**Kick-off: rope-hung washing robot for glass facades**

Contractors who wash tall glass buildings want their people off the ropes. We will build them a battery robot that hangs from ropes on the roof and washes the glass below. It sells through dealers, who train the crews and keep the machines running, so a dealer must be able to change every wear part with hand tools. Plan for 150 robots a year.

**The work**
- Facades up to 200 m high, washed whichever way the robot travels, with no tracks left on the glass.
- A strip at least 800 mm wide, and 500 m² an hour while moving.
- 9 L of water on board, lasting a full battery charge.
- Ridges up to 8 mm high lie across its path, and mullions stand beside it. It must notice a mullion before its own body strikes it.
- Gusts up to 10 m/s.

**The site**
- Roofs offer strong points rated 15 kN, but no power and no room for a machine.
- Crews use 10 mm kernmantle rope, 65 g/m.
- No single failure of a rope, a strong point, the drive or the supply may let the robot fall.

**Limits**
- At most 1.6 m long and 1.2 m wide, standing no more than 330 mm off the glass.
- At most 85 kg with its battery and no water.
- 48 V, to suit the dealers' chargers, and three hours on a charge at an average of 800 W.
- IP64.

**Ourselves**
We make cleaning machines in small batches. We can't tie up money in large steel moulds, and a handful of fitters assemble everything at benches, so units should be built and tested separately before they meet.

**Design reasoning**

Axes: X across the wall, Y up it, Z out from the glass. The origin is on the glass, midway along the robot.

**1. What the rope and the glass have to carry**
- Hanging: (85 + 9) kg x 9.81 = 922 N.
- Gust: 0.5 x 1.225 x 10² = 61 Pa. Over 1.05 x 1.38 m that is 89 N off the glass.
- Side gust: 61 Pa x 0.40 m² = 24 N. I allow 100 N on one fender, because the robot swings.
- Energy: 800 W x 3 h = 2,400 Wh.

**2. The robot climbs a fixed rope**
The roof has no power or room for a hoist. A winding drum on board fails on mass: 200 m of rope weighs 13 kg, which would take a robot of about 77 kg over the 85 kg limit. So the rope passes through a capstan and leaves again, and its length doesn't matter to the drive.

**3. Grip on a wet rope**
One half wrap on one sheave holds too little. Two drums, 100 and 80 mm at the rope's centre, give five half wraps.
- Each aluminium drum has a 9 mm polyurethane liner with round grooves of R 5.3, which don't wedge the rope.
- A sprung roller presses the last turn with 60 N. With about 14.5 rad of wrap and an effective friction of 0.31, the drums hold 0.31 x 60 x e^4.5 = 1.7 kN. Bare wet aluminium, at 0.17, would hold about 120 N.
- Gears of 50 and 40 teeth on one 19-tooth pinion keep both rims at the same speed.

**4. Torque for the climb**
Weight is 922 N. Cup drag is at most 0.2 x 584 = 117 N, one head drags at most 85 N with its springs fully pressed, and the safety rope about 31 N. Together: 1,155 N x 0.05 m = 58 N m.
- A 400 W servo gives 1.27 N m x 30 x 0.7 x 50/19 x 0.97 = 68 N m through a 30:1 worm reducer.
- Speed is 3,000 / 30 x 19/50 = 38 rpm, or 0.2 m/s.
- The servo has a spring-applied brake. The drum shafts run in 6205 bearings in two 18 mm milled cheeks.

**5. A second rope that shares almost nothing**
A lock on the working rope doesn't help when that rope or its strong point fails. A second rope therefore runs unloaded through its own overspeed lock, then through a 14 x 1 stainless tube past battery and tank.
- If the lock trips after 13 mm and slips 50 mm on 1 m of rope (33 kN/m), the factor is 1 + √(1 + 2 x 0.063 x 33,000 / 1,052) = 3.23, or 3.4 kN, with 130 N of tail.
- Each of its four M6 screws takes 850 N, which is 47 MPa of bearing in the 3 mm deck.
- Both locks shut without current. Only the deck is common to the two load paths.

**6. Two heads, so that the trailing one wipes the tracks**
With one head, wheels and cups would mark the glass behind it in one direction. Washing one way only gives 317 m² an hour. With a head at each end, the leading one lifts and the trailing one works.
- Each head has an 880 mm brush, two 976 mm blades, fourteen spray nozzles and twelve suction nozzles at the lower blade.
- Four sprung posts press it on the glass with about 67 N and let it float 8 mm.
- A self-locking 500 N actuator on a 45 mm lever gives 22 N m and swings the head 10 degrees. The lowest point, a corner of the rubber lip across the blades' ends, then clears the glass by 8.2 mm.

**7. Staying on the glass**
Eight cups seal on 88 mm. At 12 kPa each pulls 73 N, 584 N in all. The gust, both heads and the cup springs need 89 + 134 + 26 = 249 N.
- Polyethylene shoes slide on the glass, with a 10 mm ramp for ridges; a thin rubber lip inside each one seals.
- Cups can't pull before they touch. Two ducted fans push with 30 N against the 26 N of the cup springs.
- Four 122 mm wheels roll at the rope's speed. They need no brake, since the rope carries the weight.

**8. Mullions**
A 98 mm disc on a sprung arm stands at each corner, 27 mm outside the heads. A proximity switch reports when the arm swings. The 100 N on a disc acts 97 mm below the arm's mounting, which is 9.7 N m; an 8 mm brace leads it to the chassis wall.
- The disc hangs 12 mm off the glass, 4 mm over the highest ridge, and has its full width from 16 mm up. Hung at 20 mm, with a rounder edge, it would miss mullions under 30 mm.
- Tilt takes its lead away: 27 mm when the robot hangs straight, 14 mm at 3 degrees, nothing at about 6. So the controller stops the climb when the receiver's inertial sensor reads 3 degrees.

**9. Nine litres for three hours**
The nozzles use about 0.45 L/min, or 81 L in three hours. The water must be recovered, with a loss under 11 %. A 40 L/min air-and-water pump draws it back through a 20 micron filter. Two valves choose the working head.

**10. Structure and balance**
A flat 3 mm deck closes a folded 2.5 mm pan into a box. Most units are screwed to one or the other, so each half is built on its own bench. The working rope lies 131 mm off the glass; I estimate the centre of mass at 122 to 125 mm, so with little rope below it the robot hangs nearly plumb.

**11. Power and lines**
- A 48 V, 51 Ah pack slides in between two rails under a hatch.
- The 24 V converter is fed ahead of the contactor; all drives and fans lie behind it. A stop or an open lid cuts the drives and drops both locks, while the vacuum runs on.
- Three 20 mm outer hoses arch to each head: clean water, dirty water and the brush motor's cable.
- The rope bay is wet, so every electric unit in it is sealed by itself.

**Making 150 a year**
- Shell, covers, hoods (ASA) and pod trays (ABS): vacuum formed on single-sided tools, then routed. They need draft and round edges; cover, apron and hatch also need a flat to rest on.
- Deck, pan, head beams: laser-cut 5052, bent where needed. Deck and pan are powder-coated, the beams anodised.
- Rope guards on the hoods: laser-cut stainless 304, bent and polished.
- Cheeks, arms, end plates: milled 6061, with the drums' bearing seats in one set-up.
- Drum shafts, axles, pins, bushes: turned stainless 303 and acetal.
- Gear case, rope chute, pod caps: nylon powder printing, with no tool.
- Cup shoes (1,200 a year) and wing boxes (600): small open-and-shut injection moulds.
- Tank: rotomoulded polyethylene.
- Bought: motors, reducer, actuators, fans, pumps, locks, battery, sensors, brushes, bearings.

**Order of assembly**
1. Pan: wheels, head lifts, pumps, valves, filter.
2. Deck: electrics, climber, locks, battery rails, corner arms, pods, and last the rope tube from below.
3. Deck onto pan; cups from below.
4. Tank and its strap; harness and hoses; battery.
5. Shell, pod caps, cover.
6. Heads onto their arms.
7. Reeve both ropes; test locks, suction and spray.

**Service by hand tools:** the brush leaves after two screws, blades slide out of open slots, shoes unbutton, and the filter opens from the glass side. The cover comes off on four captive screws to lay the rope in.

**Check against the brief**
- Size: met. 1,377 x 1,052 mm of 1,600 x 1,200, 288 mm off the glass; the rope's tail lies at about 301 mm of 330.
- Mass: not shown yet. Adding up the pieces gives nearer 77 kg, 10 over the 67 kg budget. The 8 kg left under 85 rest on estimates; to be weighed.
- Strip and rate: met. 880 mm brushed, against 800; 0.2 x 0.88 x 3,600 = 634 m² an hour, against 500.
- Both directions, no tracks: to be tested on glass.
- 200 m: the drive meets it with 58 of its 68 N m, but landing misses it. The tail weighs 130 N and hangs about 160 mm outside the rope's line: 21 N m, less about 5 from the robot's own balance. The fans give 30 N x 0.32 m = 9.6 N m. The cup springs press back with 26 N x 0.32 m = 8.3 N m, so the fans can lay the robot flat only with roughly 35 to 60 m of tail; with less, its own balance tips it the other way. The crew must land it by hand at the facade's foot; with only the upper head pressing, the cups then have (584 - 89 - 26) N x 0.32 m - 67 N x 0.92 m = 88 N m for the tail.
- No fall after one failure: to be tested. The sum gives 3.4 kN against 15 kN, but trip speed and slip are assumed, so it needs a drop test.
- Ridges: to be tested. 8 mm passes under a lifted head with only 0.2 mm to spare, and the cups ride over 10. Tolerances and the tyres' give can use up that 0.2 mm, so the head needs more lift or a smaller lip. The working head must be lifted too, by a ridge sensor, as nobody sees 8 mm from 200 m away, and leaves a strip unwashed. Will the buyer accept that?
- Mullions: met only for those over 16 mm high, and while the robot hangs within 3 degrees of straight: the disc then touches at least 14 mm before the head. Blown past about 6 degrees, a head's corner still touches first, though the climb has stopped. Both gaps need a feeler at the heads' own corners, still to be designed. The switch's trip point is to be tested; it must lie within those 14 mm.
- Gusts: met by calculation once all eight cups hold, with 584 N against 249; missed while landing, which has only 4 N to spare and needs a lull. At the foot, hands can add the missing 85 N; how to catch a robot that comes off higher up has to be worked out. The limit is also missed on a ridge, which can lift the four upper cups at once: the others give 292 N x 0.22 m = 64 N m about the lower wheels, against 98 from gust, cup springs and upper head. Stronger suction or other cup places must close that gap.
- 48 V and three hours: 2,448 / 800 = 3.06 h from a new pack; to be tested. Once age or cold has taken 2 % it falls short, so it needs a larger pack.
- 9 L: tank met, with 2 L of air above the water; the recovery is to be tested.
- IP64: to be tested.
- Dealer service: missed for the drum liners. They are moulded onto drums whose shafts are pressed into their bearings, so changing them takes a press, and dealers get the whole climber as a tested exchange unit. Only screws hold it, but from inside the pan, so the deck has to come off first. How to reach them with the deck in place has to be worked out; holes in the pan's floor won't do, as the upper head's actuator lies under one screw. Brushes, blades, shoes and wheels need only hand tools. So do the cups, which leave with their stems after a clip and an elbow, once the shell is off. For the pressed-in bushes every dealer's kit holds a hand-worked screw puller; the thin float bushes are slit first, and for the lifts' bushes the deck comes off too.
- No large steel moulds: met. The largest injection-moulded piece, the wing box, is 126 mm long.
- Separate units: pan, deck, climber, shell and heads are built apart; their bench tests are still to be planned.

Still open: the incoming rope touches one run on the return drum, which moves the same way at the same speed. The meter pulley or the grooves must shift to part them. Elsewhere a leaning rope mustn't chafe:
- The lifted upper head passes under both ropes with only 4 mm to spare. Its hood therefore carries a polished stainless guard with round edges, which reaches at least 11 mm past either rope when the robot leans 3 degrees. Acetal would slide as well, but can't be glued to the hood.
- At the lower head the safety rope passes 7 mm over the bare hood, beside the guard. The crew ties its foot at least 150 mm off the glass, so that it doesn't lean in. But that leads it out by only 23 mm over the whole drop, or 0.2 mm at the hood from 10 m up, so wind can still press it on. How to keep it off the hood there has to be worked out.
- The lid's outlet has a notch over the tail, and the hinge leaf an arch. They leave 4 mm, where a straight edge would leave 2.
 Grip rests on assumed friction and needs a wet traction test before release.

**Open points, not yet in the model that follows**
- These hold up release: landing and coming off aloft, suction on a ridge, a larger battery, a way to the climber's screws, the safety rope over the lower hood.
- So do these: ridge sensor, head lift, feelers for low mullions and large tilts, the rope's touch at the return drum, the buyer's answer on ridges.

design.py (build123d, millimetres) builds the pieces and their assembly, and ends with product, the parts list, where each made piece names the folder of its shop programs. Its other words: bodies: what moves as one, the first standing still; joins: how the copies of a body hold; joints: a tree, each at 0 in the pose drawn; stops: copies that meet at the end of a range; loops: pins that close a linkage; couples: gears, screws, belts and cables; springs: their two ends; cables: drawn only; order: each copy with the way it comes from, and how far; show: about six seconds of the product at work; stands: false if it is held, hung or bolted down; mounted: what a wall, door or bench holds; yearly: how many are made in a year; spec: the ratings, loads, sizes and flows of such a product; drives: what moves each axis; tools: tool points with their payload. Part 1 of 5:

FILE: design.py
"""Rope-hung facade washer: a capstan climber, two brush heads, eight suction cups and four driven wheels."""

import functools
import math

from build123d import *


# The robot's own axes: X across the wall, Y up it, Z out from the glass; the origin lies on the glass, midway between the heads.
LENGTH, DEPTH = 1377, 288
DECK_TOP, DECK_T = 130, 3
DECK_UNDER = DECK_TOP - DECK_T

# Blue shell: a cross in plan under one spherical crown
SHELL_WALL, RIM_GAP = 2.5, 0.2
SPINE_HALF, SPINE_TOP, SPINE_BOTTOM = 210, 508, 484
POD_X, POD_HALF = 409, 202
R_NOSE, R_WAIST, R_POD, R_TAIL = 74, 75, 52, 62
DRAFT, DRAFT_TAIL, DRAFT_FLANK = 4, 8, 28
CROWN_R, CROWN_Y, CROWN_Z, SHELL_EDGE_R = 1650, 40, 278, 28
FAN_X, COLLAR_D, COLLAR_TOP, COLLAR_BORE = 322, 138, 252, 108
CAP_D, CAP_PCD = 130, 119
GUARD_RINGS = (25, 32, 39)  # sunk behind the cap's spokes, with gaps under 6.5 mm
DISH_X, DISH_FLOOR, DISH_TILT, DISH_SIZE = 298, 236, 7, (100, 216, 40)
WINDOW_HALF, WINDOW_Y, WINDOW_NECK, BRIDGE_Y = 168, (-335, 425), (135, 300), (30, 60)  # under the cover

# White cover, apron, lid and hatch: they lie on the shell's crown
COVER_WALL, SKIN_SCATTER, SEAM = 2.8, 0.2, 1.5
APRON_FOOT = 223  # two small flats under its corners, on which it stands to be routed
COVER_HALF, COVER_END_HALF, COVER_Y, COVER_R = 200, 188, (-373, 495), (98, 60)
LID_Y, HATCH_Y, HATCH_HALF = 352, (-167, -15), 186
LID_MIDDLE, LID_DEPTH = 420, 15
COVER_SCREWS = ((184, 10), (156, 341))  # the cover comes off with its lid, to lay the rope in
TAB_X, TAB_W, TAB_L = 97, 36, 24
SLOT_Y, SLOT_SIZE = 133, (152, 30)
OUTLET_Y, OUTLET_SIZE = 455, (64, 62)
TAIL_NOTCH = (18, 30, 6, 15.5, 417 - LID_MIDDLE)  # it lengthens the outlet over the rope's tail: width, length, radius, x, y on the lid
PLUG_Y, PLUG_D, PLUG_HOLE = 388, 20, 14
FILLER_Y, FILLER_D = -405, 100
NECK_D, NECK_CORE, NECK_PITCH, NECK_TOP, MOUTH_D, SEAL_T = 60, 54, 6, 8, 40, 2  # an S60 x 6 canister neck
RIB_START, RIB_TURNS, RIB_WIDTHS, CAP_PLAY = -3.5, 1.4, (3.7, 1.7), 0.5  # its moulded thread
# Swellings and the hollow of the cover: middle y, foot and top (width, length, radius, lower radius), the top's shift, height
SWELL = (240, (316, 186, 70), (250, 134, 48), -2, 6)
HUMP = (250, (236, 128, 44), (160, 48, 18), -4, DEPTH)
BULGE = (-93, (322, 128, 38), (256, 44, 18), 2, DEPTH)
HOLLOW = (-252, (326, 116, 24, 86), (286, 74, 15, 56), 6, -12)

# Head hood
HEAD_W, HOOD_HALF, HOOD_WALL, HOOD_RIM = 172, 496, 2.5, 18
HEAD_Y = (LENGTH - HEAD_W) / 2
HOOD_SHOULDER, HOOD_TOP, HOOD_TOP_HALF, HOOD_EDGE_R = 70, 135, 46, 10
SADDLE_X, SADDLE_HALF, SADDLE_Z, HOOD_MIDDLE = 185, 68, 81, 88  # lifted, the hood's middle stays under the rope
HOOD_SLOT, RIB_R, RIB_Z = (31, 42, 38, 20), 11, 76  # slot: off the arm, off the middle, length, width
HEAD_PORTS, WING_PORTS, WING_PORT_Y, PORT_D = (-363, -310, 343), (-305, -254, 285), 486, 28
ARM_SCREW_Y, ARM_EYE, HOOD_HOLE, HOSE_D = 42, 10, 12.5, 20

# Pod trays
TRAY_X, TRAY_HALF, TRAY_FLOOR, TRAY_WALL = (208, 408), 200, 55, 2.5
INTAKE_X, INTAKE_Y, INTAKE_SIZE = range(232, 317, 12), (-68, 0, 68), (7, 62)  # the blower's grille; ISO 13857 asks 20 mm behind such slots

# Chassis
PAN_HALF, PAN_LENGTH, PAN_FLOOR, PAN_T, PAN_FLANGE = 205, 972, 26, 2.5, 24
PAN_END_Y, PAN_END_HALF, PAN_END_TOP, PAN_PORT = 495, 170, 124, (428, 104, 26)
PAN_TOP, PAN_NOTCH, PAN_CORNER = PAN_FLOOR + PAN_T, (50, 10), (20, 17)  # a notch clears each rope lock, a cut corner the rope tube
BRACE_Y, BRACE_W, BRACE_T = (150, 194), 30, 8
DECK_SCREW_X, DECK_SCREW_Y = 191, (-400, -300, 0, 280, 400, *BRACE_Y, *(-y for y in BRACE_Y))
WING_X, WING_Y, WING_KNEE, WING_ROOT, LOBE_X = 337, 513, 465, (222, 396), 250
WING_BOX_H, WING_SCREWS, EAR = 40, ((325, 501), (224, 452)), (231, 366)
BLOCK_SIZE, BLOCK_Y, BLOCK_HOLE = (26, 20, 16), 400, 10
PAD_X, PAD_Y, PAD_SIZE, PAD_PITCH = 95, -501, (60, 22, 16), 24
SENSOR_Z, SWITCH_Y, VANE_X, VANE_Z, RANGER_X = 162, -100, -33, 186, 29

# Wheels; z of their pieces runs outward from the pan's wall
WHEEL_X, WHEEL_Y, WHEEL_D, WHEEL_W, RIM_D = 276, 319, 122, 44, 96
WHEEL_IN = WHEEL_X - WHEEL_W / 2 - PAN_HALF
WHEEL_BOLTS, WHEEL_BEARINGS, AXLE_D, AXLE_END, AXLE_KEY, TANG = 40, (18, 35), 15, 63.5, (5, 14, 54), 6
HUB_WEB, HUB_HOLES = 64, (5, 16, 58)  # count, diameter, circle

# Corner arms; y of the arm runs from its pivot to its tip
PIVOT, ARM_ANGLE, ARM_SWING, ARM_Z = (345, 172), 25, 20, 111
ARM_W, ARM_T, ARM_WEB, ARM_TIP, ARM_TAIL = 27, 22, 3, (20, 270), 42
PIVOT_D, BUSH_D, POST_D, WASHER_T = 16, 20, 10, 3
ARM_WINDOWS, DISC_D, DISC_Z, DISC_T = ((40, 66), (208, 234)), 98, 12, 30  # the discs pass 4 mm over the highest ridge
DISC_SLIT = (12, 39, 2, 1)  # from and to radius, width, depth
SPRING_POST, SPRING_Z, PROBE = (250, 112), 139, (318, 146)

# Suction
CUPS, CUP_D, CUP_PLATE_D, CUP_H, CUP_TRAVEL = ((252, 140), (350, 64)), 120, 48, 14, 15
CUP_REACH, SHOE_WALL, SHOE_H, SOLE_R = 5, 2, 12.5, (46.5, 50)  # the shoes are drawn on their stops, this far past the glass
SHOE_BORE, SHOE_FLANGE, CUP_BEAD, CUP_WALL = 78, 4.5, (3, 2.5), 1.5  # the shoe's flange lies between two beads of the cup
CUP_LIP_R, CUP_LIP_OUT, CUP_LIP_T = 44, 1.5, 1  # the lip is drawn free, standing out of the sole
STEM_D, STEM_TOP, GUIDE_D, GUIDE_THREAD, GUIDE_PITCH, GUIDE_FOOT, GUIDE_TOP = 12, 156, 24, 20, 1.5, 44, 142
CUP_BOSS = GUIDE_FOOT - CUP_TRAVEL
MANIFOLD_AT, MANIFOLD_SIZE, MANIFOLD_PORTS, MANIFOLD_BOLTS, GALLERY_Z = (236, 76), (16, 96, 22), (-28, -12, 4, 20, 36), 48, 14
ELBOW_Z, ELBOW_REACH, VACUUM_PUMP, EXHAUST, PUMP_PITCH = 10, 18, (222, -66), (172, 50), 80
DUCT_D, DUCT_EARS = 98, (58, 30)  # ears: radius, angle off X

# Climber: two drums, and the pinion between their gears
ROPE_D, MODULE, TEETH, BACKLASH = 10, 2, (50, 19, 40), 0.15
DRUM_Y, DRUM_Z, TRAIN_SLANT, TRAIN_KNEE = 210, 200, -3.5, -6  # the knee sets the return drum midway between the rope and its tail
GROOVES, GROOVE_PITCH, GROOVE_MIDDLE = (3, 2), (15, 13), 4.5
GROOVE_R, GROOVE_ANGLE, LINER_T = 0.53 * ROPE_D, 30, 9  # round grooves, in a polyurethane liner on each drum
ROPE_X, ROPE_Z = -6.5, 131  # fairlead, lock and meter pulley lie in line, over the centre of mass of the robot with some of its tail
ROPE_SLOT_Y, ROPE_SLOT_W, CHUTE_TIP = 305, 24, (402, 124)  # the rope rises to the capstan out of a slot in the deck
FAIRLEAD_BORE, FAIRLEAD_D, FAIRLEAD_L, FAIRLEAD_STUD, FAIRLEAD_FLATS = 11, 30, 12, 10, (27, 8)
DRUM_R = (MODULE * TEETH[0] / 2, MODULE * TEETH[2] / 2)
TRAIN = [(DRUM_Y + s * math.cos(math.radians(TRAIN_SLANT)), DRUM_Z + s * math.sin(math.radians(TRAIN_SLANT))) for s in (0, MODULE * (TEETH[0] + TEETH[1]) / 2)]
TRAIN += [tuple(at + MODULE * (TEETH[1] + TEETH[2]) / 2 * share(math.radians(TRAIN_SLANT + TRAIN_KNEE)) for at, share in zip(TRAIN[1], (math.cos, math.sin)))]
DRUMS_SLANT = math.degrees(math.atan2(TRAIN[2][1] - DRUM_Z, TRAIN[2][0] - DRUM_Y))
CHEEK_IN, CHEEK_T, CHEEK_FEET, TIES = 28, 18, (165, 320, 425), ((141, 185), (406, 209))
TIE_D, PILOT, REDUCER_POSTS = 14, (10, 4), ((246, 261), (397, 187))  # pilots in bored seats line the three plates up
CHEEK_OUT, CHEEK_WINDOWS = CHEEK_IN + CHEEK_T, ((262, 152, 84, 24), (386, 146, 24, 20))  # y, z, length, height
SHAFT_D, GEAR_IN, GEAR_W, DRUM_KEYS, GEAR_HOLES = 25, 49, 16, ((40, 0), (20, 53.5)), (6, 18, 62)
CASE_GAP, CASE_WALL, CASE_OUT, CASE_EAR, CASE_FLANGE = 2.5, 2, 73.5, 6, (-1, 4)
CASE_SCREWS = ((160, 164), (157, 231), (210, 262), (272, 251), (339, 237.5), (379, 216), (362, 141), (282, 136.5), (215, 138))
GASKET_T, GASKET_GAP, SHAFT_SEAL = 2, 1.4, (22, 32, 7)  # the case's ears keep the gap; the shaft seal is to DIN 3760
PLATE_IN, PLATE_T, PLATE_FEET, REDUCER_TILT = 80, 10, 38, 10
REDUCER_W, REDUCER_PCD, REDUCER_PILOT, REDUCER_BORE, WORM_OFFSET, WORM_RATIO = 73, 75, 60, 18, 40, 30  # size 040 worm reducer
SERVO_FACE, SERVO_PCD, PINION_KEY, REDUCER_WELL = 70, 70, (6, 40, 126), (71, 86)  # 60 mm servo flange
PINCH_R, PINCH_ANGLE, PINCH_OPEN, PINCH_X = 12, 150, 12, 1.2
PINCH = (TRAIN[0][0] + (DRUM_R[0] + 2 + PINCH_R) * math.cos(math.radians(PINCH_ANGLE)), TRAIN[0][1] + (DRUM_R[0] + 2 + PINCH_R) * math.sin(math.radians(PINCH_ANGLE)))  # on its stop; the rope lifts it 2 mm
PINCH_TAIL, PINCH_SEAT, PINCH_FINGER, CHUTE_T, CHUTE_SCREW_X, CHUTE_SCREWS = 36, 179, 24, 3, 13, (140, 374)
ROPE_SENSOR = (395, 227.5)  # it looks across the tail, where that runs clear of the working turns
METER_Y, METER_R, ENCODER_BOLTS = 414, 32, 36  # the rope bends round it by 5 degrees
METER = (METER_Y, ROPE_Z + METER_R)
ROLLER, ROLLER_R, ROLLER_ARM_T, ROLLER_ARM_SCREWS = (454, 248), 25.5, 5, ((436, 203), (436, 162))
LOCK_Y, LOCK_SIZE, LOCK_NOSE, LOCK_SUNK, LOCK_FLANGE, LOCK_WAY, LOCK_PLATE_T = 473, (44, 50), 36, 13, 10, 13, 6
LOCK_BOLTS, WAY_Z, FOOT_X = (-13, 7), ROPE_Z - DECK_TOP, CHEEK_IN + CHEEK_T / 2  # the lock's bolts lie in line with the cheeks' feet
CAM_Z, CAM_R, CAM_TURN = WAY_Z + 23, (16.5, 24.5), 75  # the lock's cam closes the rope's way from 13 to 5 mm

# Safety rope: from an anchor of its own it runs unloaded through a second lock, and through a tube under the deck past battery and tank
SAFETY_X = 104
SAFETY_LOCK_X = SAFETY_X - ROPE_X
ROPE_TUBE_D, ROPE_TUBE_WALL, ROPE_TUBE_BEND, ROPE_TUBE_X, ROPE_TUBE_SLOT = 14, 1, 100, 173, (20, 342)  # slot in the deck: width, end
P_CLIP_D, P_CLIP_W, P_CLIP_T, P_CLIP_HOLE, P_CLIP_Y = 19, 12, 1.6, 18, (305, 0, -470)  # DIN 3016
ROPE_TUBE_Z = DECK_UNDER - P_CLIP_D / 2
ROPE_TUBE = [(SAFETY_X, LOCK_Y - LOCK_SIZE[1] / 2 - 6, ROPE_Z), (SAFETY_X, 408, ROPE_Z), (SAFETY_X, 338, ROPE_TUBE_Z), (ROPE_TUBE_X, -50, ROPE_TUBE_Z), (ROPE_TUBE_X, -430, ROPE_TUBE_Z),
             (156, -522, ROPE_TUBE_Z), (156, -564, 125)]  # its tip holds the rope over the lifted lower hood

# Head lifts; y and z of their pieces start at the cross shaft
LIFT_Y, LIFT_Z, LIFT_SHAFT_D, LIFT_ANGLES, LIFT_ARM_W, LIFT_HUB_R, LIFT_ARM_TOP = 465, 95, 20, (-3, 10), 20, 16, 138
LIFT_SHAFT_WALL, LIFT_BUSH_D, CROSS_PIN, TIGHT = 3, 25, 6, 0.02  # the seats of pins and bushes are reamed this tight
LIFT_JOURNAL_D = 19.95  # the cross shaft's tube is ground to this, so that it slides through its hubs and turns in its bushes
FLOAT, FLOAT_FLANGE, FLOAT_SEATS = (-3, 5), SADDLE_Z + 2, (97, 130)  # each head slides on four sprung posts, and is drawn as the glass holds it
FLOAT_BUSHES, FLOAT_PLAY = ((14, 16, 10), (10, 12, 8)), 0.5  # ISO 3547: bore, outside, length
LIFT_ARM_FOOT, FLOAT_TOP = FLOAT_FLANGE + FLOAT[1], LIFT_ARM_TOP - FLOAT[0]
LEVER, LEVER_W, FORK_W, ACTUATOR_L, CLEVIS_BOLTS = 45, 12, 24, 190, 26
STROKE = [round(LEVER * math.sin(math.radians(angle)), 2) for angle in LIFT_ANGLES]  # below 0 it takes up the linkage's play and follows a pane that is set back

# Inside a head
PRESS = 2  # blades and bristles are drawn free, this far past the glass
BEAM_HALF, BEAM_W, BEAM_T, BEAM_FOOT, END_T = 470, 120, 1.5, 20, 10
BEAM_TOP = SADDLE_Z - HOOD_WALL
BRUSH_D, BRUSH_HALF, BELT_SPAN, BRUSH_MOTOR_PCD, LUG_W = 74, 442, 74.2, 30, 44
LAP_D, LAP_L, LAP_T = 24, 14, 8  # the brush lies on a half lap at each end, held by one screw
BRUSH_Z = BRUSH_D / 2 - PRESS
BRUSH_MOTOR_Z = BRUSH_Z + BELT_SPAN
BELT_X, BELT_W, PULLEY_D = 473, 10, (28, 21)
BLADE_HALF, BLADE_H, BLADE_T, STRIP_H, STRIP_T, STRIP_Z, STRIP_SCREWS = 488, 48, 2, 24, 2, 34, (-440, -264, -88, 88, 264, 440)
TUBE_D, TUBE_BORE, SPRAY_AT, PICKUP_AT, NOZZLES = 12, 7, (46.5, 62), (-46.5, 26), range(-416, 417, 64)  # each nozzle wets 83 mm
PICKUP_HOLES, SPRAY_TURN, PICKUP_TURN, END_TOP_SCREW, END_SIDE_SCREW = range(-440, 441, 80), -10, -48, 36, 51
SKID_Z, SKID_BEVEL, LIP_HALF = (4.5, 18.5), 35, 72
LIP_SCREWS, CLAMPED = ((22, 13), (-22, 13)), 0.85  # flat rubber is squeezed to this share of its thickness
GUARD_X, GUARD_T, GUARD_FOOT = (-40, 128), 1, HOOD_SHOULDER  # it lies under both ropes, and ends short of the lift arm

# Water, battery and electrics
TANK_HALF, TANK_Y, TANK_FLOOR, TANK_LAND, TANK_WALL = 160, (-445, -182), 92, 219, 4  # 9 litres of water under 2 of air
TANK_SUMP, TANK_DOME, TANK_BROW = (-352, 72), (-248, 40), (-168, 243)  # y and z of its reach below and above the wheel motors, and over the deck
TANK_PLAY, TANK_PAD, OUTLET_AT, LEVEL_AT = 4, (60, 36, 6), (-100, -418), (-100, -388)  # foam pads take up the moulding's 1 %
DRAIN_Z, DRAIN_PORT_X, PORT_HOLE, VENT_HOLE, VENT_HOSE = 165, -136, 14, 18, 16
AIR_PORTS, VENT_SLANT, HOSE_PORT = (-192, 216), 45, (163, -140, 24)  # return and vent lie in opposite walls, over the water whether the robot hangs or lies
STRAP_Y, STRAP_W, STRAP_T, STRAP_END = -300, 40, 1.5, 202
BATTERY_Y, BATTERY_SIZE, BATTERY_FOOT, BATTERY_BOLT = -92, (290, 136, 212), 40, 155
HANDLE_D, HANDLE_Z, HAND_WELL, BATTERY_EAR = 16, 274, (110, 80, 20), 6  # 34 mm of room under the handle
RAIL_SIZE, RAIL_TOP, RAIL_LEAD, RAIL_SCREWS = (18, 32), 246, (4, 10), 18  # the battery slides in between two rails
BOX_AT, BOX_SIZE, BOX_WALL, BOX_POSTS, GLANDS = (118, 165), (120, 200, 52), 3, (98, 178), (-30, -10, 10, 30)
BOARD_SIZE, BOARD_HOLES, BOARD_Z, GLAND_Z = (96, 150), (88, 100), 10, 22
# Bought units that are screwed down from below: place, screw pitch along y
DECK_UNITS = {"Servo drive": ((-125, 395), 60), "Converter": ((125, 385), 60), "Contactor": ((-68, 95), 44), "Fuse block": ((-115, 28), 24), "Radio": ((0, 20), 24)}
SPACER_SIZE = (20, 76, 10)  # it lifts the converter over the rope tube
FILTER_Y, FILTER_LID = 150, 56  # its lid stands out through the pan's floor
PAN_UNITS = [("Pump", (-135, 110), PUMP_PITCH), ("Vacuum pump", (135, 110), PUMP_PITCH), ("Filter", (0, FILTER_Y), 84), ("Valve", (-52, 60), 24), ("Valve", (52, 60), 24)]
DECK_PORT = (BOX_AT[0], 18, 40)  # cable way: x, y, diameter
CATCH_AT, LID_SWITCH_X = (110, 448), 76  # two magnets keep the lid shut in the wind
HINGE_Y, HINGE_Z, HATCH_TAB_GAP, LID_TAB_GAP, LATCH_Y, HATCH_OPEN, LID_OPEN = -5, -7, 6, 4, -176, 101, 102
HINGE_ARCH = (36, 24, 4)  # over the rope's tail: half widths at foot and top, height

ANCHOR_Z, CLIMB = 2120, 650
CORNERS = ((1, 1), (-1, 1), (-1, -1), (1, -1))
PITCH = {3: 0.5, 4: 0.7, 5: 0.8, 6: 1, 8: 1.25}
FINE, G14 = (8, 1), (13.157, 1.337)  # the fittings' M8 x 1, and G1/4 to ISO 228
K5, M7 = 0.005, 0.01  # on the radius of a shaft under a bearing; off the diameter of its seat
KEYS = {5: (5, 3, 2.3), 6: (6, 3.5, 2.8), 8: (7, 4, 3.3)}  # DIN 6885: height, depth in the shaft, depth in the hub
CLIP_GROOVE = 1.18  # DIN 6799 9: the groove is 1.15 to 1.2 wide
UP, DOWN = (0, 0, 1), (0, 0, -1)


def sin(a):
    return math.sin(math.radians(a))


def cos(a):
    return math.cos(math.radians(a))


def tan(a):
    return math.tan(math.radians(a))


def rounded(corners):
    """A face inside corners (x, y) or (x, y, radius)."""
    face = Face(Wire.make_polygon([c[:2] for c in corners]))
    for x, y, r in (c for c in corners if len(c) > 2 and c[2]):
        face = face.fillet_2d(r, [min(face.vertices(), key=lambda v: math.hypot(v.X - x, v.Y - y))])
    return face if face.normal_at().Z > 0 else -face


def both_sides(half):
    """The right half of an outline, and its mirror image."""
    return [*half, *((-c[0], *c[1:]) for c in reversed(half))]


def grown_corners(corners, grow):
    """Corners (x, y, radius) in counter-clockwise order, with every side moved out."""
    moved = []
    for before, (x, y, r), after in zip([corners[-1], *corners], corners, [*corners[1:], corners[0]]):
        come, go = (Vector(x, y) - Vector(before[:2])).normalized(), (Vector(after[:2]) - Vector(x, y)).normalized()
        along = (come + go) * (grow / (1 + come.dot(go)))
        moved.append((x + along.Y, y - along.X, r + math.copysign(1, come.cross(go).Z) * grow))
    return moved


def oblong(w, l, r, x=0, y=0):
    return rounded([(x + a * w / 2, y + b * l / 2, r) for a, b in ((1, -1), (1, 1), (-1, 1), (-1, -1))])


def circle(d, x=0, y=0):
    return Pos(x, y) * Face(Wire.make_circle(d / 2))


def ring_of(count, d, start=0):
    return [(d / 2 * cos(start + 360 * k / count), d / 2 * sin(start + 360 * k / count)) for k in range(count)]


def square_of(w, l=None):
    return [(a * w / 2, b * (l or w) / 2) for a, b in CORNERS]


# Features, added to the part that is being built


def prism(face, low, high, mode=Mode.ADD, plane=Plane.XY):
    extrude(plane.offset(low) * face, amount=high - low, dir=plane.z_dir, mode=mode)


def spin(profile, mode=Mode.ADD):
    """Revolves corners (radius, z) or (radius, z, fillet) about Z."""
    revolve(Plane.XZ * rounded(profile), axis=Axis.Z, mode=mode)


def rod(d, at, along, length, mode=Mode.ADD):
    with Locations(Plane(at, z_dir=along)):
        Cylinder(d / 2, length, align=(Align.CENTER, Align.CENTER, Align.MIN), mode=mode)


def drill(d, at, along, depth):
    rod(d, at, along, depth, Mode.SUBTRACT)


def taper(foot, top, at, height, mode=Mode.ADD):
    with Locations(at):
        Cone(foot / 2, top / 2, height, align=(Align.CENTER, Align.CENTER, Align.MIN), mode=mode)


def tapped(d, at, along, depth):
    """A blind thread, drilled two pitches deeper."""
    drill(d, at, along, depth)
    drill(round(d - PITCH[d], 1), at, along, depth + 2 * PITCH[d])


def port(at, along, depth):
    """A fitting's thread, 9 deep, in a drilled hole."""
    drill(FINE[0], at, along, 9)
    drill(FINE[0] - FINE[1], at, along, depth)


def turned(profile):
    with BuildPart() as piece:
        spin(profile)
    return piece.part


def plate(face, thickness):
    with BuildPart() as piece:
        prism(face, 0, thickness)
    return piece.part


def pierced(outline, holes):
    with BuildSketch() as sketch:
        add(outline)
        add(holes, mode=Mode.SUBTRACT)
    return sketch.sketch.face()


def bent_section(corners, t, r):
    """Sheet of thickness t, left of a line of corners, with the inner radius r at each bend."""
    ways = [(Vector(b) - Vector(a)).normalized() for a, b in zip(corners, corners[1:])]
    right, left = [], []
    for k, corner in enumerate(corners):
        before, after = ways[max(k - 1, 0)], ways[min(k, len(ways) - 1)]
        middle, turn = (before + after).normalized(), before.cross(after).Z
        other = Vector(corner) + Vector(-middle.Y, middle.X) * (t / middle.dot(after))
        right.append((*corner, 0 if abs(turn) < 1e-6 else r + t * (turn > 0)))
        left.append((other.X, other.Y, 0 if abs(turn) < 1e-6 else r + t * (turn < 0)))
    return rounded([*right, *reversed(left)])


# The skin


def creases(shape, above):
    """The edges over a height at which two faces meet at an angle."""
    beside = {}
    for face in shape.faces():
        for edge in face.edges():
            beside.setdefault(edge, []).append(face)
    return [edge for edge, two in beside.items() if len(two) == 2 and (at := edge.position_at(0.5)).Z > above and two[0].normal_at(at).get_angle(two[1].normal_at(at)) > 3]


def on_crown(y, lift=0.0, x=0.0):
    """A place on the crown, its Z square to it."""
    return Pos(0, CROWN_Y, CROWN_Z - CROWN_R) * Rot(-math.degrees(math.asin((y - CROWN_Y) / CROWN_R)), math.degrees(math.asin(x / CROWN_R)), 0) * Pos(0, 0, CROWN_R + lift)


LID_PLACE = on_crown(LID_MIDDLE)


def crown(lift):
    return Pos(0, CROWN_Y, CROWN_Z - CROWN_R) * Rot(0, 90, 0) * Solid.make_sphere(CROWN_R + lift, angle1=-90, angle2=90)


def shell_plan(z, grow=0.0):
    """The shell's outline at a height, grown square to its walls."""
    side, tail, flank = (grow / cos(a) - (z - DECK_TOP) * tan(a) for a in (DRAFT, DRAFT_TAIL, DRAFT_FLANK))
    return both_sides([(SPINE_HALF + side, -SPINE_BOTTOM - tail, R_TAIL + grow), (SPINE_HALF + side, -POD_HALF - flank, R_WAIST - grow), (POD_X + side, -POD_HALF - flank, R_POD + grow),
                       (POD_X + side, POD_HALF + flank, R_POD + grow), (SPINE_HALF + side, POD_HALF + flank, R_WAIST - grow), (SPINE_HALF + side, SPINE_TOP + side, R_NOSE + grow)])


@functools.cache
def body_form(grow, foot=DECK_TOP):
    """The solid under the shell's outer face, or under a face parallel to it."""
    with BuildPart() as form:
        loft([Pos(0, 0, z) * rounded(shell_plan(z, grow)) for z in (foot, DEPTH)], ruled=True)
        add(crown(grow), mode=Mode.INTERSECT)
        fillet(form.faces().filter_by(GeomType.SPHERE).edges(), SHELL_EDGE_R + grow)
    return form.part


def pad(foot, top, shift, low, high, edge_r, grow):
    """A flat-topped swelling with sloping sides and a round edge, grown square to its faces."""
    runs = ((foot[0] - top[0]) / 2, (foot[1] - top[1]) / 2 - shift, (foot[1] - top[1]) / 2 + shift)
    side, upper, lower = (grow * math.tan(math.atan2(high - low, run) / 2) for run in runs)

    def section(w, l, *radii):
        return rounded(both_sides([(w / 2 + side, -l / 2 - lower, radii[-1] + side), (w / 2 + side, l / 2 + upper, radii[0] + side)]))

    with BuildPart() as swelling:
        loft([Pos(0, y, z + grow) * section(*size) for size, y, z in ((foot, 0, low), (top, shift, high))], ruled=True)
        fillet(swelling.faces().sort_by(Axis.Z)[-1].edges(), edge_r + grow)
    return swelling.part


@functools.cache
def shell_form(grow, foot=DECK_TOP):
    """The body with a dish and a blower collar on each pod."""
    w, l, r = DISH_SIZE
    with BuildPart(mode=Mode.PRIVATE) as collar:
        with BuildSketch(Plane.XZ):
            add(rounded([(0, 205 + grow), (COLLAR_D / 2 + 8 + 0.85 * grow, 205 + grow), (COLLAR_D / 2 + 0.85 * grow, COLLAR_TOP + grow, 5 + grow), (0, COLLAR_TOP + grow)]))
        revolve(axis=Axis.Z)
    dish = Pos(DISH_X, 0, DISH_FLOOR) * Rot(0, DISH_TILT, 0) * Rot(180, 0, 0) * pad((w + 64, l + 76, r + 32), (w, l, r), 0, -30, 0, 9, -grow)
    with BuildPart() as form:
        add(body_form(grow, foot))
        for turn in (0, 180):
            add(Rot(0, 0, turn) * dish, mode=Mode.SUBTRACT)
        fillet(creases(form.part, foot + 1), 9 + grow)
        with Locations((FAN_X, 0), (-FAN_X, 0)):
            add(collar.part)
        fillet(creases(form.part, foot + 1), 5 - grow)
    return form.part


def cover_plan():
    """All the white panels together, seen from the front: widest at the pods, with a notch for the filler cap."""
    with BuildSketch() as plan:
        with BuildLine():
            for s in (1, -1):
                ThreePointArc((s * COVER_END_HALF, COVER_Y[0]), (s * COVER_HALF, sum(COVER_Y) / 2), (s * COVER_END_HALF, COVER_Y[1]))
            for y in COVER_Y:
                Line((-COVER_END_HALF, y), (COVER_END_HALF, y))
        make_face()
        for k, r in enumerate(COVER_R):
            fillet([v for v in plan.vertices() if abs(v.Y - COVER_Y[k]) < 0.01 and abs(abs(v.X) - COVER_END_HALF) < 0.01], r)
        with Locations((0, FILLER_Y - 4)):
            Circle(NECK_D / 2 + 13, mode=Mode.SUBTRACT)
    return plan.sketch.face()


def flap_plan(hinge_y, far_y, half, gap, tab_gap):
    """A flap with two hinge tabs; gap grows it all round."""
    s = 1 if hinge_y > far_y else -1
    edge, tip = hinge_y + s * gap, hinge_y + s * (TAB_L + tab_gap * bool(gap))
    inner, outer = TAB_X - TAB_W / 2 - gap, TAB_X + TAB_W / 2 + gap
    return rounded(both_sides([(inner, edge, 5 - gap), (inner, tip, 4 + gap), (outer, tip, 4 + gap), (outer, edge, 5 - gap), (half + gap, edge, 6 + gap), (half + gap, far_y - s * gap, 6 + gap)]))


def lid_plan(gap=0.0):
    return flap_plan(LID_Y, SPINE_TOP + 20, SPINE_HALF + 20, gap, LID_TAB_GAP)


def hatch_plan(gap=0.0):
    return flap_plan(HATCH_Y[1], HATCH_Y[0], HATCH_HALF, gap, HATCH_TAB_GAP)


def white_outline(s):
    """The cover (s = 1) or the apron (s = -1): they part at the hatch's hinge seam."""
    with BuildSketch() as outline:
        add(cover_plan())
        add([lid_plan(SEAM), hatch_plan(SEAM), oblong(*SLOT_SIZE, 12, y=SLOT_Y)], mode=Mode.SUBTRACT)
        add(oblong(2 * SPINE_HALF, LENGTH, 0, y=HATCH_Y[1] + SEAM * (s > 0) - s * LENGTH / 2), mode=Mode.SUBTRACT)
        add(oblong(2 * (HATCH_HALF + SEAM), 20, 0, y=HATCH_Y[1] - 10), mode=Mode.SUBTRACT)
    return outline.sketch.face()


def lid_outline():
    """Seen square to the lid, its seam with the cover bows."""
    edge, half = CROWN_R * sin(math.degrees(math.asin((LID_Y - CROWN_Y) / CROWN_R) - math.asin((LID_MIDDLE - CROWN_Y) / CROWN_R))), SPINE_HALF + 4
    inner, outer = TAB_X - TAB_W / 2, TAB_X + TAB_W / 2
    return rounded(both_sides([(inner, edge + 1, 5), (inner, edge - TAB_L + 2, 4), (outer, edge - TAB_L + 2, 4), (outer, edge + 1.5, 5), (166, edge + 3, 200), (half, edge + 10), (half, 110)]))


def lid_outlet():
    return oblong(*OUTLET_SIZE, 6, y=OUTLET_Y - LID_MIDDLE)


def swelling(row, grow):
    y, foot, top, shift, height = row
    if height > 100:
        under = on_crown(y).position.Z - 14
        return Pos(0, y, 0) * pad(foot, top, shift, under, height - COVER_WALL, 12, grow)
    if height > 0:
        return on_crown(y) * pad(foot, top, shift, -9, height - COVER_WALL, 14, grow)
    return on_crown(y) * Rot(0, 180, 0) * pad(foot, top, shift, -4, -height + COVER_WALL, 10, -grow)


@functools.cache
def cover_form(grow, foot=DECK_TOP):
    with BuildPart() as form:
        add(body_form(grow, foot))
        add(swelling(SWELL, grow))
        add(swelling(HUMP, grow))
        add(swelling(HOLLOW, grow), mode=Mode.SUBTRACT)
        fillet(creases(form.part, foot + 1), 8)
    return form.part


@functools.cache
def hatch_form(grow, foot=DECK_TOP):
    with BuildPart() as form:
        add(body_form(grow, foot))
        add(swelling(BULGE, grow))
        fillet(creases(form.part, foot + 1), 16 - grow)
    return form.part


def white_panel(form, outline):
    """What lies within an outline of the white sheet, formed over the crown."""
    with BuildPart() as panel:
        extrude(Pos(0, 0, DECK_TOP + 20) * outline, amount=DEPTH, dir=(0, 0, 1))
        add(form(COVER_WALL), mode=Mode.INTERSECT)
        add(form(0), mode=Mode.SUBTRACT)
    return panel.part


COVER_FIXINGS = [on_crown(y, x=s * x) for x, y in COVER_SCREWS for s in (1, -1)]


def make_cover():
    with BuildPart() as cover:
        add(white_panel(cover_form, white_outline(1)))
        with Locations(COVER_FIXINGS):
            Cylinder(2.75, 12, mode=Mode.SUBTRACT)
    return cover.part


def make_apron():
    with BuildPart() as apron:
        add(white_panel(cover_form, white_outline(-1)))
        split(bisect_by=Plane.XY.offset(APRON_FOOT))
        with Locations(on_crown(LATCH_Y)):
            Cylinder(4, 12, mode=Mode.SUBTRACT)
    return apron.part


def make_lid():
    with BuildPart() as lid:
        extrude(Pos(0, 0, -LID_DEPTH) * lid_outline(), amount=30, dir=(0, 0, 1))
        add(LID_PLACE.inverse() * body_form(COVER_WALL), mode=Mode.INTERSECT)
        add(LID_PLACE.inverse() * body_form(0), mode=Mode.SUBTRACT)
        extrude(lid_outlet(), amount=10, both=True, mode=Mode.SUBTRACT)
        prism(oblong(*TAIL_NOTCH), -10, 10, Mode.SUBTRACT)
        with Locations(LID_PLACE.inverse() * on_crown(PLUG_Y)):
            Cylinder(PLUG_HOLE / 2, 12, mode=Mode.SUBTRACT)
    return lid.part


def make_hatch():
    return white_panel(hatch_form, hatch_plan())


def shell_windows():
    """What is routed out of the shell's top: the climber's window with the rope's way out, the battery's window, the blower mouths and the filler's hole."""
    (low, high), (neck, knee) = WINDOW_Y, WINDOW_NECK
    upper = rounded(both_sides([(WINDOW_HALF, BRIDGE_Y[1], 20), (WINDOW_HALF, knee - 30, 20), (neck, knee, 20), (neck, high, 30), (48, high, 12), (48, OUTLET_Y + 30, 12)]))
    lower = rounded(both_sides([(WINDOW_HALF, low, 90), (WINDOW_HALF, BRIDGE_Y[0], 20)]))
    rounds = [(s * FAN_X, 0, COLLAR_BORE) for s in (1, -1)] + [(0, FILLER_Y, NECK_D + 12)]
    return [upper, lower, *(circle(d, x, y) for x, y, d in rounds)]


def on_wall(turn, reach, along, z, draft=DRAFT):
    """A place on the shell's wall, its Z pointing out; turn 0 is the right side, 90 the nose."""
    return Rot(0, 0, turn) * Pos(reach - (z - DECK_TOP) * tan(draft), along, z) * Rot(0, 90 - draft, 0)


SHELL_BLOCKS = [(turn, reach, along) for turn in (0, 180) for reach, along in ((SPINE_HALF, BLOCK_Y), (SPINE_HALF, -BLOCK_Y), (POD_X, 0))]
SENSORS = [on_wall(turn, POD_X, 0, SENSOR_Z) for turn in (0, 180)]
SWITCH, VANE = on_wall(0, POD_X, SWITCH_Y, SENSOR_Z), on_wall(90, SPINE_TOP, -VANE_X, VANE_Z)
ROPE_NOTCHES = [on_wall(90, SPINE_TOP, -x, ROPE_Z) for x in (ROPE_X, SAFETY_X)]
RANGERS = [on_wall(90, SPINE_TOP, -RANGER_X, VANE_Z), on_wall(270, SPINE_BOTTOM, 0, SENSOR_Z, DRAFT_TAIL)]
CATCHES = [on_crown(CATCH_AT[1], x=s * CATCH_AT[0]) for s in (1, -1)]
LID_SWITCH = on_crown(CATCH_AT[1], x=LID_SWITCH_X)
CAP_SCREWS = [(CAP_PCD / 2 * cos(a), CAP_PCD / 2 * sin(a)) for a in (90, 210, 330)]


def shell_holes():
    """Place and diameter of each drilled hole."""
    screws = [(on_wall(*block, DECK_TOP + BLOCK_SIZE[2] / 2), 5.5) for block in SHELL_BLOCKS]
    caps = [(Pos(s * FAN_X + x, y, COLLAR_TOP), 5.5) for s in (1, -1) for x, y in CAP_SCREWS]
    drain = Pos(-PAD_X, (DRAIN_Z - DECK_TOP) * tan(DRAFT_TAIL) - SPINE_BOTTOM, DRAIN_Z) * Rot(90, 0, 0)
    return [*screws, *caps, *((place, 12) for place in (*SENSORS, *RANGERS, VANE)), (SWITCH, 22), *((place, FAIRLEAD_D) for place in ROPE_NOTCHES), (drain, 12), *((place, 14) for place in (*CATCHES, LID_SWITCH)), *((place, 8) for place in COVER_FIXINGS)]


def make_shell():
    with BuildPart() as shell:
        add(shell_form(0, DECK_TOP + RIM_GAP))
        add(shell_form(-SHELL_WALL, DECK_TOP - 10), mode=Mode.SUBTRACT)
        for window in shell_windows():
            extrude(Pos(0, 0, 190) * window, amount=100, dir=(0, 0, 1), mode=Mode.SUBTRACT)
        for place, d in shell_holes():
            with Locations(place):
                Cylinder(d / 2, 14, mode=Mode.SUBTRACT)
    return shell.part


HOOD_SLOPE = math.degrees(math.atan2(HEAD_W / 2 - (HOOD_SHOULDER - HOOD_RIM) * tan(3) - HOOD_TOP_HALF, HOOD_TOP - HOOD_SHOULDER))


def hood_half(z, grow=0.0):
    """Half the hood's width on its sloping faces."""
    return HOOD_TOP_HALF + (HOOD_TOP - z) * tan(HOOD_SLOPE) + grow / cos(HOOD_SLOPE)


@functools.cache
def hood_form(grow, foot=HOOD_RIM):
    """The solid under the hood's outer face: a gabled section, high at the ends, with a saddle for each arm."""
    bend = grow * tan(17.5)
    section = both_sides([(HEAD_W / 2 + grow + (HOOD_RIM - foot) * tan(3), foot), (hood_half(HOOD_SHOULDER + grow * 0.3, grow), HOOD_SHOULDER + grow * 0.3, 24 + grow), (hood_half(150, grow), 150)])
    inner, outer = SADDLE_X - SADDLE_HALF, SADDLE_X + SADDLE_HALF
    front = both_sides([(HOOD_HALF + grow + (HOOD_RIM - foot) * tan(DRAFT), foot), (HOOD_HALF + grow - (HOOD_TOP + grow - HOOD_RIM) * tan(DRAFT), HOOD_TOP + grow, 18 + grow),
                        (outer + 30 - grow * 0.5, HOOD_TOP + grow, 16 + grow), (outer - grow * 0.5, SADDLE_Z + grow, 8 - grow), (inner + bend, SADDLE_Z + grow, 8 - grow), (inner - 10 + bend, HOOD_MIDDLE + grow, 16 + grow)])
    with BuildPart() as form:
        extrude(Plane.YZ * rounded(section), amount=HOOD_HALF + 30, both=True)
        extrude(Plane.XZ * rounded(front), amount=HEAD_W, both=True, mode=Mode.INTERSECT)
        fillet(creases(form.part, foot + 1), HOOD_EDGE_R + grow)
        for s in (1, -1):
            with Locations(Pos(s * (SADDLE_X - 2), 0, RIB_Z) * Rot(0, 90, 0)):
                Cylinder(RIB_R + grow, 2 * SADDLE_HALF + 32)
            add(Pos(s * (HOOD_HALF - 46), 0, 0) * pad((58, 136, 12), (44, 112, 12), 0, 60, HOOD_TOP + 3, 7, grow))
    return form.part


def hood_slots():
    off, y, length, width = HOOD_SLOT
    return [oblong(length, width, width / 2 - 0.5, s * SADDLE_X + a * off, b * y) for s in (1, -1) for a in (1, -1) for b in (1, -1)]


def make_hood():
    with BuildPart() as hood:
        add(hood_form(0))
        add(hood_form(-HOOD_WALL, HOOD_RIM - 10), mode=Mode.SUBTRACT)
        with BuildSketch(Plane.XY.offset(SADDLE_Z - 8)):
            add(hood_slots())
            with Locations([(x, 0) for x in HEAD_PORTS]):
                Circle(PORT_D / 2)
            with GridLocations(2 * SADDLE_X, 2 * ARM_SCREW_Y, 2, 2):
                Circle(HOOD_HOLE / 2)
        extrude(amount=HOOD_TOP - SADDLE_Z + 10, mode=Mode.SUBTRACT)
    return hood.part


def guard_line():
    return [(-hood_half(GUARD_FOOT), GUARD_FOOT), (-hood_half(HOOD_MIDDLE), HOOD_MIDDLE), (hood_half(HOOD_MIDDLE), HOOD_MIDDLE), (hood_half(GUARD_FOOT), GUARD_FOOT)]


def make_rope_guard():
    with BuildPart() as guard:
        prism(bent_section(guard_line(), GUARD_T, HOOD_EDGE_R), *GUARD_X, plane=Plane.YZ)
    return guard.part


def make_bumper():
    return plate(rounded(both_sides([(62, 8, 8), (62, 56, 20), (38, 94, 12)])), 3)


def make_pod_cap():
    with BuildPart() as cap:
        spin([(46, -2), (COLLAR_BORE / 2 - 0.4, -2), (COLLAR_BORE / 2 - 0.4, 0), (CAP_D / 2, 0), (CAP_D / 2, 3, 1), (54, 3), (53, 7, 1.5), (48, 7, 1.5)])
        spin([(0, -2), (18, -2), (18, 6, 2), (11, 6), (10, 4), (0, 4)])
        for r in GUARD_RINGS:
            spin([(r - 0.6, -2), (r + 0.6, -2), (r + 0.6, 1), (r - 0.6, 1)])
        for angle in (90, 210, 330):
            prism(Rot(0, 0, angle) * oblong(36, 7, 0, x=33), -2, 4)
        for x, y in CAP_SCREWS:
            drill(4.5, (x, y, 0), UP, 8)
    return cap.part


CAP_SEAT = NECK_TOP + CLAMPED * SEAL_T


def neck_thread(root, crest, start):
    """The rib of the neck or of the cap, between two radii."""
    (wide, narrow), buried = RIB_WIDTHS, root + (root - crest) / 3
    half = [(buried, wide / 2), (root + (root - crest) / 30, wide / 2), (crest, narrow / 2)]
    with BuildPart() as rib:
        with BuildLine():
            Helix(NECK_PITCH, RIB_TURNS * NECK_PITCH, root, center=(0, 0, start))
        with BuildSketch(Plane.XZ):
            Polygon(*[(r, start + h) for r, h in half], *[(r, start - h) for r, h in reversed(half)], align=None)
        sweep(is_frenet=True)
    return rib.part


def make_filler_cap():
    """It screws onto the tank's neck and squeezes a flat seal on the moulded rim."""
    r, low = NECK_D / 2 + CAP_PLAY, RIB_START - NECK_PITCH
    with BuildPart() as cap:
        spin([(r, low + 0.6), (r + 0.6, low), (r + 3, low), (r + 3, 3.5), (FILLER_D / 2, 3.5), (FILLER_D / 2, 14, 5), (0, 16), (0, CAP_SEAT), (r, CAP_SEAT)])
        prism(oblong(36, 26, 6, y=FILLER_D / 2 - 2), 3.5, 11)
        prism(oblong(56, 28, 6, y=4 - FILLER_D / 2), 3.5, 11)
        add(neck_thread(r, NECK_CORE / 2 + CAP_PLAY, RIB_START - NECK_PITCH / 2 + 0.2))
    return cap.part


def make_filler_seal():
    return plate(pierced(circle(NECK_CORE), [circle(MOUTH_D + 2)]), SEAL_T)


def under_crown(depth=0):
    return Pos(0, 0, -CROWN_R) * Rot(0, 90, 0) * Solid.make_sphere(CROWN_R - depth - 0.05, angle1=-90, angle2=90)

def make_hinge_base():
    """A bar with a lug on each side of each tab: glued under the cover, or by its flange under the shell's bridge.."""
    lug = rounded([(HINGE_Y - 5, HINGE_Z - 5, 4), (20, HINGE_Z - 4, 3), (20, 1), (HINGE_Y - 5, 1)])
    (foot, top, high), under = HINGE_ARCH, HINGE_Z - 3.5
    arch = rounded(both_sides([(foot, under), (top, under + high, 10)]))
    with BuildPart() as base:
        prism(oblong(2 * TAB_X + TAB_W + 20, 16, 0, y=27), under, 0)
        add(under_crown(SHELL_WALL), mode=Mode.INTERSECT)
        for x in (s * TAB_X + a * (TAB_W / 2 + 6) for s in (1, -1) for a in (1, -1)):
            prism(lug, x - 4, x + 4, plane=Plane.YZ)
        prism(oblong(2 * TAB_X + TAB_W + 20, 11, 0, y=14.5), under, 1)
        add(under_crown(), mode=Mode.INTERSECT)
        prism(arch, -40, 0, Mode.SUBTRACT, Plane.XZ)
        drill(3.1, (-150, HINGE_Y, HINGE_Z), (1, 0, 0), 300)
    return base.part


def make_hinge_leaf():
    """Glued under a flap: a bar with a knuckle under each tab.."""
    knuckle = rounded([(-TAB_L - 25, HINGE_Z - 4.5), (HINGE_Y + 4.5, HINGE_Z - 4.5, 4), (HINGE_Y + 4.5, 1), (-TAB_L - 25, 1)])
    with BuildPart() as leaf:
        for s in (1, -1):
            prism(knuckle, s * TAB_X - TAB_W / 2 - 1, s * TAB_X + TAB_W / 2 + 1, plane=Plane.YZ)
        bar = both_sides([(30, -3), (56, HINGE_Z - 4.5), (TAB_X, HINGE_Z - 4.5), (TAB_X, 1)])  # arched over the rope
        prism(rounded(bar), TAB_L + 3, TAB_L + 25, plane=Plane.XZ)
        add(under_crown(), mode=Mode.INTERSECT)
        for s in (1, -1):
            for a in (1, -1):
                prism(oblong(4, 40, 0, s * TAB_X + a * (TAB_W / 2), -10), -5, 1, Mode.SUBTRACT)
        drill(3.4, (-150, HINGE_Y, HINGE_Z), (1, 0, 0), 300)
    return leaf.part


def fairlead_profile():
    bore, r, collar, stud, top = FAIRLEAD_BORE / 2, GUIDE_THREAD / 2, FAIRLEAD_D / 2, FAIRLEAD_STUD, FAIRLEAD_L
    return [(bore, -stud, 2), (r - 1, -stud), (r, 1 - stud), (r, -2.5), (8.9, -2.5), (8.9, 0), (collar, 0), (collar, top - 1), (collar - 1, top), (2 * bore, top, 2), (bore, top - bore / tan(30), 20)]


def make_fairlead():
    """Its M20 x 1.5 stud screws into the rope lock. It is narrower than the lock's way, so a leaning rope bears on its trumpet only.."""
    across, deep = FAIRLEAD_FLATS
    with BuildPart() as fairlead:
        spin(fairlead_profile())
        for s in (1, -1):
            prism(oblong(FAIRLEAD_D, 4, 0, y=s * (across / 2 + 2)), FAIRLEAD_L - deep, FAIRLEAD_L, Mode.SUBTRACT)
    return fairlead.part


# Chassis


def arm_point(a, b, across, along, swing=0):
    """Where a point of the arm at corner a, b lies on the deck."""
    angle = ARM_ANGLE - swing
    return a * (PIVOT[0] + along * sin(angle) + across * cos(angle)), b * (PIVOT[1] + along * cos(angle) - across * sin(angle))


DUCT_SCREWS = square_of(2 * DUCT_EARS[0] * cos(DUCT_EARS[1]), 2 * DUCT_EARS[0] * sin(DUCT_EARS[1]))
CUP_PLACES = [(a * x, b * y) for a in (1, -1) for b in (1, -1) for x, y in CUPS]
TANK_MIDDLE = sum(TANK_Y) / 2
LOCK_SCREWS = (CHEEK_FEET[-1], *(LOCK_Y + y for y in LOCK_BOLTS))


def on_rope_tube(y):
    """A place on a straight of the rope tube; its X runs down the tube, its Z points to the deck."""
    a, b = next((Vector(a), Vector(b)) for a, b in zip(ROPE_TUBE, ROPE_TUBE[1:]) if b[1] < y)
    return Plane(a + (b - a) * ((y - a.Y) / (b.Y - a.Y)), x_dir=b - a, z_dir=UP).location


ROPE_TUBE_MOUTH, ROPE_TUBE_TIP = (Plane(end, z_dir=Vector(end) - Vector(bend)).location for bend, end in (ROPE_TUBE[1::-1], ROPE_TUBE[-2:]))
P_CLIPS = [on_rope_tube(y) for y in P_CLIP_Y]
P_CLIP_SCREWS = [tuple((place * Pos(0, -P_CLIP_HOLE)).position)[:2] for place in P_CLIPS]
SAFETY_LOCK_SCREWS = [(SAFETY_LOCK_X + s * FOOT_X, y) for s in (1, -1) for y in LOCK_SCREWS[1:]]


def deck_screws():
    """Screws that come up through the deck: diameter, x, y."""
    return [*((6, s * FOOT_X, y) for s in (1, -1) for y in (*CHEEK_FEET[:-1], *LOCK_SCREWS)), *((5, -PLATE_IN - PLATE_T / 2, TRAIN[1][0] + s * PLATE_FEET) for s in (1, -1)),
            *((6, s * BATTERY_BOLT, BATTERY_Y + a * RAIL_SCREWS / 2) for s, a in CORNERS), *((5, s * FAN_X + x, y) for s in (1, -1) for x, y in DUCT_SCREWS), *((3.5, CHUTE_SCREW_X, y) for y in CHUTE_SCREWS),
            *((6, x, y) for x, y in SAFETY_LOCK_SCREWS), *((5, x, y) for x, y in P_CLIP_SCREWS),
            *((4, a * x, a * y + s * pitch / 2) for (x, y), pitch in ((MANIFOLD_AT, MANIFOLD_BOLTS), (VACUUM_PUMP, PUMP_PITCH)) for a, s in CORNERS),
            *((4, x, y + s * pitch / 2) for (x, y), pitch in DECK_UNITS.values() for s in (1, -1)), *((4, BOX_AT[0] + x, BOX_AT[1] + y) for x, y in square_of(*BOX_POSTS)),
            *((5, s * PAD_X + a * PAD_PITCH / 2, PAD_Y) for s in (1, -1) for a in (1, -1)), *((3, a * (PROBE[0] + s * 8), b * (PROBE[1] + 2)) for a, b in CORNERS for s in (1, -1))]


def stop_slot(a, b):
    """The arm's tail post meets one end of this slot at each end of the swing."""
    with BuildSketch() as slot:
        with BuildLine() as line:
            ThreePointArc(*(arm_point(a, b, 0, -ARM_TAIL, swing) for swing in (0.25, ARM_SWING / 2, ARM_SWING - 0.25)))
        SlotArc(line.edges()[0], POST_D + 0.4)
    return slot.sketch.face()


def deck_outline():
    side = SPINE_HALF + 3
    quarter = [(POD_X + 3, POD_HALF + 3, R_POD + 3), (side, POD_HALF + 3, R_WAIST - 3), (side, WHEEL_Y - 38, 6), (LOBE_X + 12, WHEEL_Y - 2, 24), (WING_ROOT[0] + 3, EAR[1] - 11, 3),
               (EAR[0], EAR[1] - 5, 4), (EAR[0], EAR[1] + 5, 4), (WING_ROOT[0], EAR[1] + 8, 3), (*WING_ROOT, 6), (WING_X, WING_KNEE, 6), (WING_X, WING_Y, 6)]
    right, bay, foot = [*((x, -y, r) for x, y, r in reversed(quarter)), *quarter], LOCK_SIZE[0] / 2 + 1, LOCK_Y - LOCK_SIZE[1] / 2 - 1
    bays = []
    for lock, (slot, end) in ((SAFETY_LOCK_X, ROPE_TUBE_SLOT), (0, (ROPE_SLOT_W, ROPE_SLOT_Y))):
        near, far = ([(lock + s * bay, WING_Y, 3), (lock + s * bay, foot, 2), (lock + ROPE_X + s * slot / 2, foot, 2), (lock + ROPE_X + s * slot / 2, end, 2)] for s in (1, -1))
        bays += [*near, *reversed(far)]
    return rounded([*right, *bays, *((-x, y, r) for x, y, r in reversed(right))])


def make_deck():
    clearance = {3: 3.4, 3.5: 4, 4: 4.5, 5: 5.5, 6: 6.6}
    holes = [circle(clearance[d], x, y) for d, x, y in deck_screws()]
    holes += [circle(5.5, s * DECK_SCREW_X, y) for s in (1, -1) for y in DECK_SCREW_Y]
    holes += [circle(GUIDE_THREAD + 0.3, x, y) for x, y in CUP_PLACES] + [circle(DECK_PORT[2], *DECK_PORT[:2])]
    holes += [circle(PORT_D, x, s * WING_PORT_Y) for s in (1, -1) for x in WING_PORTS]
    for s in (1, -1):
        holes += [circle(HOSE_PORT[2], s * HOSE_PORT[0], HOSE_PORT[1]), circle(6.4, s * (POD_X - SPINE_HALF + DECK_SCREW_X), 0), circle(DUCT_D, s * FAN_X), circle(13, s * EXHAUST[0], s * EXHAUST[1])]
    for a, b in CORNERS:
        holes += [circle(8.4, a * PIVOT[0], b * PIVOT[1]), circle(4.5, a * SPRING_POST[0], b * SPRING_POST[1]), stop_slot(a, b), *(circle(4, a * x, b * y) for x, y in WING_SCREWS)]
    holes += [oblong(BATTERY_SIZE[0] + 2, BATTERY_SIZE[1] + 2, 9, y=BATTERY_Y), oblong(2 * (TANK_HALF + TANK_PLAY + 2 * STRAP_T), TANK_Y[1] - TANK_Y[0] + 5, 4, y=TANK_MIDDLE + 2.4)]
    holes += [oblong(*REDUCER_WELL, 1, -PLATE_OUT - REDUCER_W / 2, TRAIN[1][0] - 2)]
    return plate(pierced(deck_outline(), holes), DECK_T)


def pan_floor_holes():
    """x, y, diameter: screws of the units and clevises, drains, the tank's vent and the filter's lid."""
    return [*((x, y + s * pitch / 2, 4.5) for _, (x, y), pitch in PAN_UNITS for s in (1, -1)), *((0, s * (LIFT_Y - ACTUATOR_L + a * CLEVIS_BOLTS / 2), 5.5) for s in (1, -1) for a in (1, -1)),
            *((a * 125, b * 410, 70) for a, b in CORNERS), *((x, -235, 80) for x in (-125, 125)), (-HOSE_PORT[0], HOSE_PORT[1], PAN_PORT[2]), (0, FILTER_Y, FILTER_LID + 4)]


def pan_wall_holes():
    """y, z, diameter: wheel drives, lift bushes and the hoses' ways to the wings."""
    return [(s * y, z, d) for s in (1, -1) for y, z, d in ((WHEEL_Y, WHEEL_D / 2, 32.2), *((WHEEL_Y + y, WHEEL_D / 2 + z, 5.5) for y, z in square_of(WHEEL_BOLTS)), (LIFT_Y, LIFT_Z, LIFT_BUSH_D), PAN_PORT)]


def pan_flange_holes():
    """x, y, diameter: clinch nuts, and the notches through which the lift arms are pinned."""
    return [*((DECK_SCREW_X, y, 6.4) for y in DECK_SCREW_Y), *((PAN_HALF - PAN_FLANGE, s * LIFT_Y, 20) for s in (1, -1))]


def pan_notches():
    """End, x, width and depth of the notches in the end walls."""
    return [(1, 0, *PAN_NOTCH), (1, SAFETY_LOCK_X, *PAN_NOTCH), (-1, PAN_END_HALF, 2 * PAN_CORNER[0], PAN_CORNER[1])]


PAN_LINE = [(PAN_FLANGE - PAN_HALF, DECK_UNDER), (-PAN_HALF, DECK_UNDER), (-PAN_HALF, PAN_FLOOR), (PAN_HALF, PAN_FLOOR), (PAN_HALF, DECK_UNDER), (PAN_HALF - PAN_FLANGE, DECK_UNDER)]
PAN_END_LINE = [(-PAN_END_Y, PAN_END_TOP), (-PAN_END_Y, PAN_FLOOR), (PAN_END_Y, PAN_FLOOR), (PAN_END_Y, PAN_END_TOP)]


def make_pan():
    with BuildPart() as pan:
        prism(bent_section(PAN_LINE, PAN_T, PAN_T), -PAN_LENGTH / 2, PAN_LENGTH / 2, plane=Plane.XZ)
        prism(bent_section(PAN_END_LINE, PAN_T, PAN_T), -PAN_END_HALF, PAN_END_HALF, plane=Plane.YZ)
        for x, y, d in pan_floor_holes():
            drill(d, (x, y, PAN_FLOOR), UP, PAN_T)
        for s in (1, -1):
            for y, z, d in pan_wall_holes():
                drill(d, (s * PAN_HALF, y, z), (-s, 0, 0), PAN_T)
            for x, y, d in pan_flange_holes():
                drill(d, (s * x, y, DECK_UNDER), DOWN, PAN_T)
        for end, x, width, depth in pan_notches():
            prism(oblong(width, 4 * PAN_T, 0, x, end * PAN_END_Y), PAN_END_TOP - depth, PAN_END_TOP, Mode.SUBTRACT)
    return pan.part


def tray_plan(z, grow=0.0):
    less = z * tan(DRAFT) - grow
    return oblong(TRAY_X[1] - TRAY_X[0] - 2 * less, 2 * (TRAY_HALF - less), R_POD - 2 - less, x=-sum(TRAY_X) / 2)


def tray_form(grow, foot=0):
    """The tray as it is formed, floor up; its rim lies at z = 0."""
    with BuildPart() as form:
        loft([Pos(0, 0, z) * tray_plan(z, grow) for z in (foot, DECK_UNDER - TRAY_FLOOR + grow)], ruled=True)
        fillet(form.faces().sort_by(Axis.Z)[-1].edges(), 12 + grow)
    return form.part


TRAY_NOTCH = (322, 388, 34)  # from x, to x, depth: the corner arms pass here


def intakes():
    return [oblong(*INTAKE_SIZE, 3.2, -x, y) for y in INTAKE_Y for x in INTAKE_X]
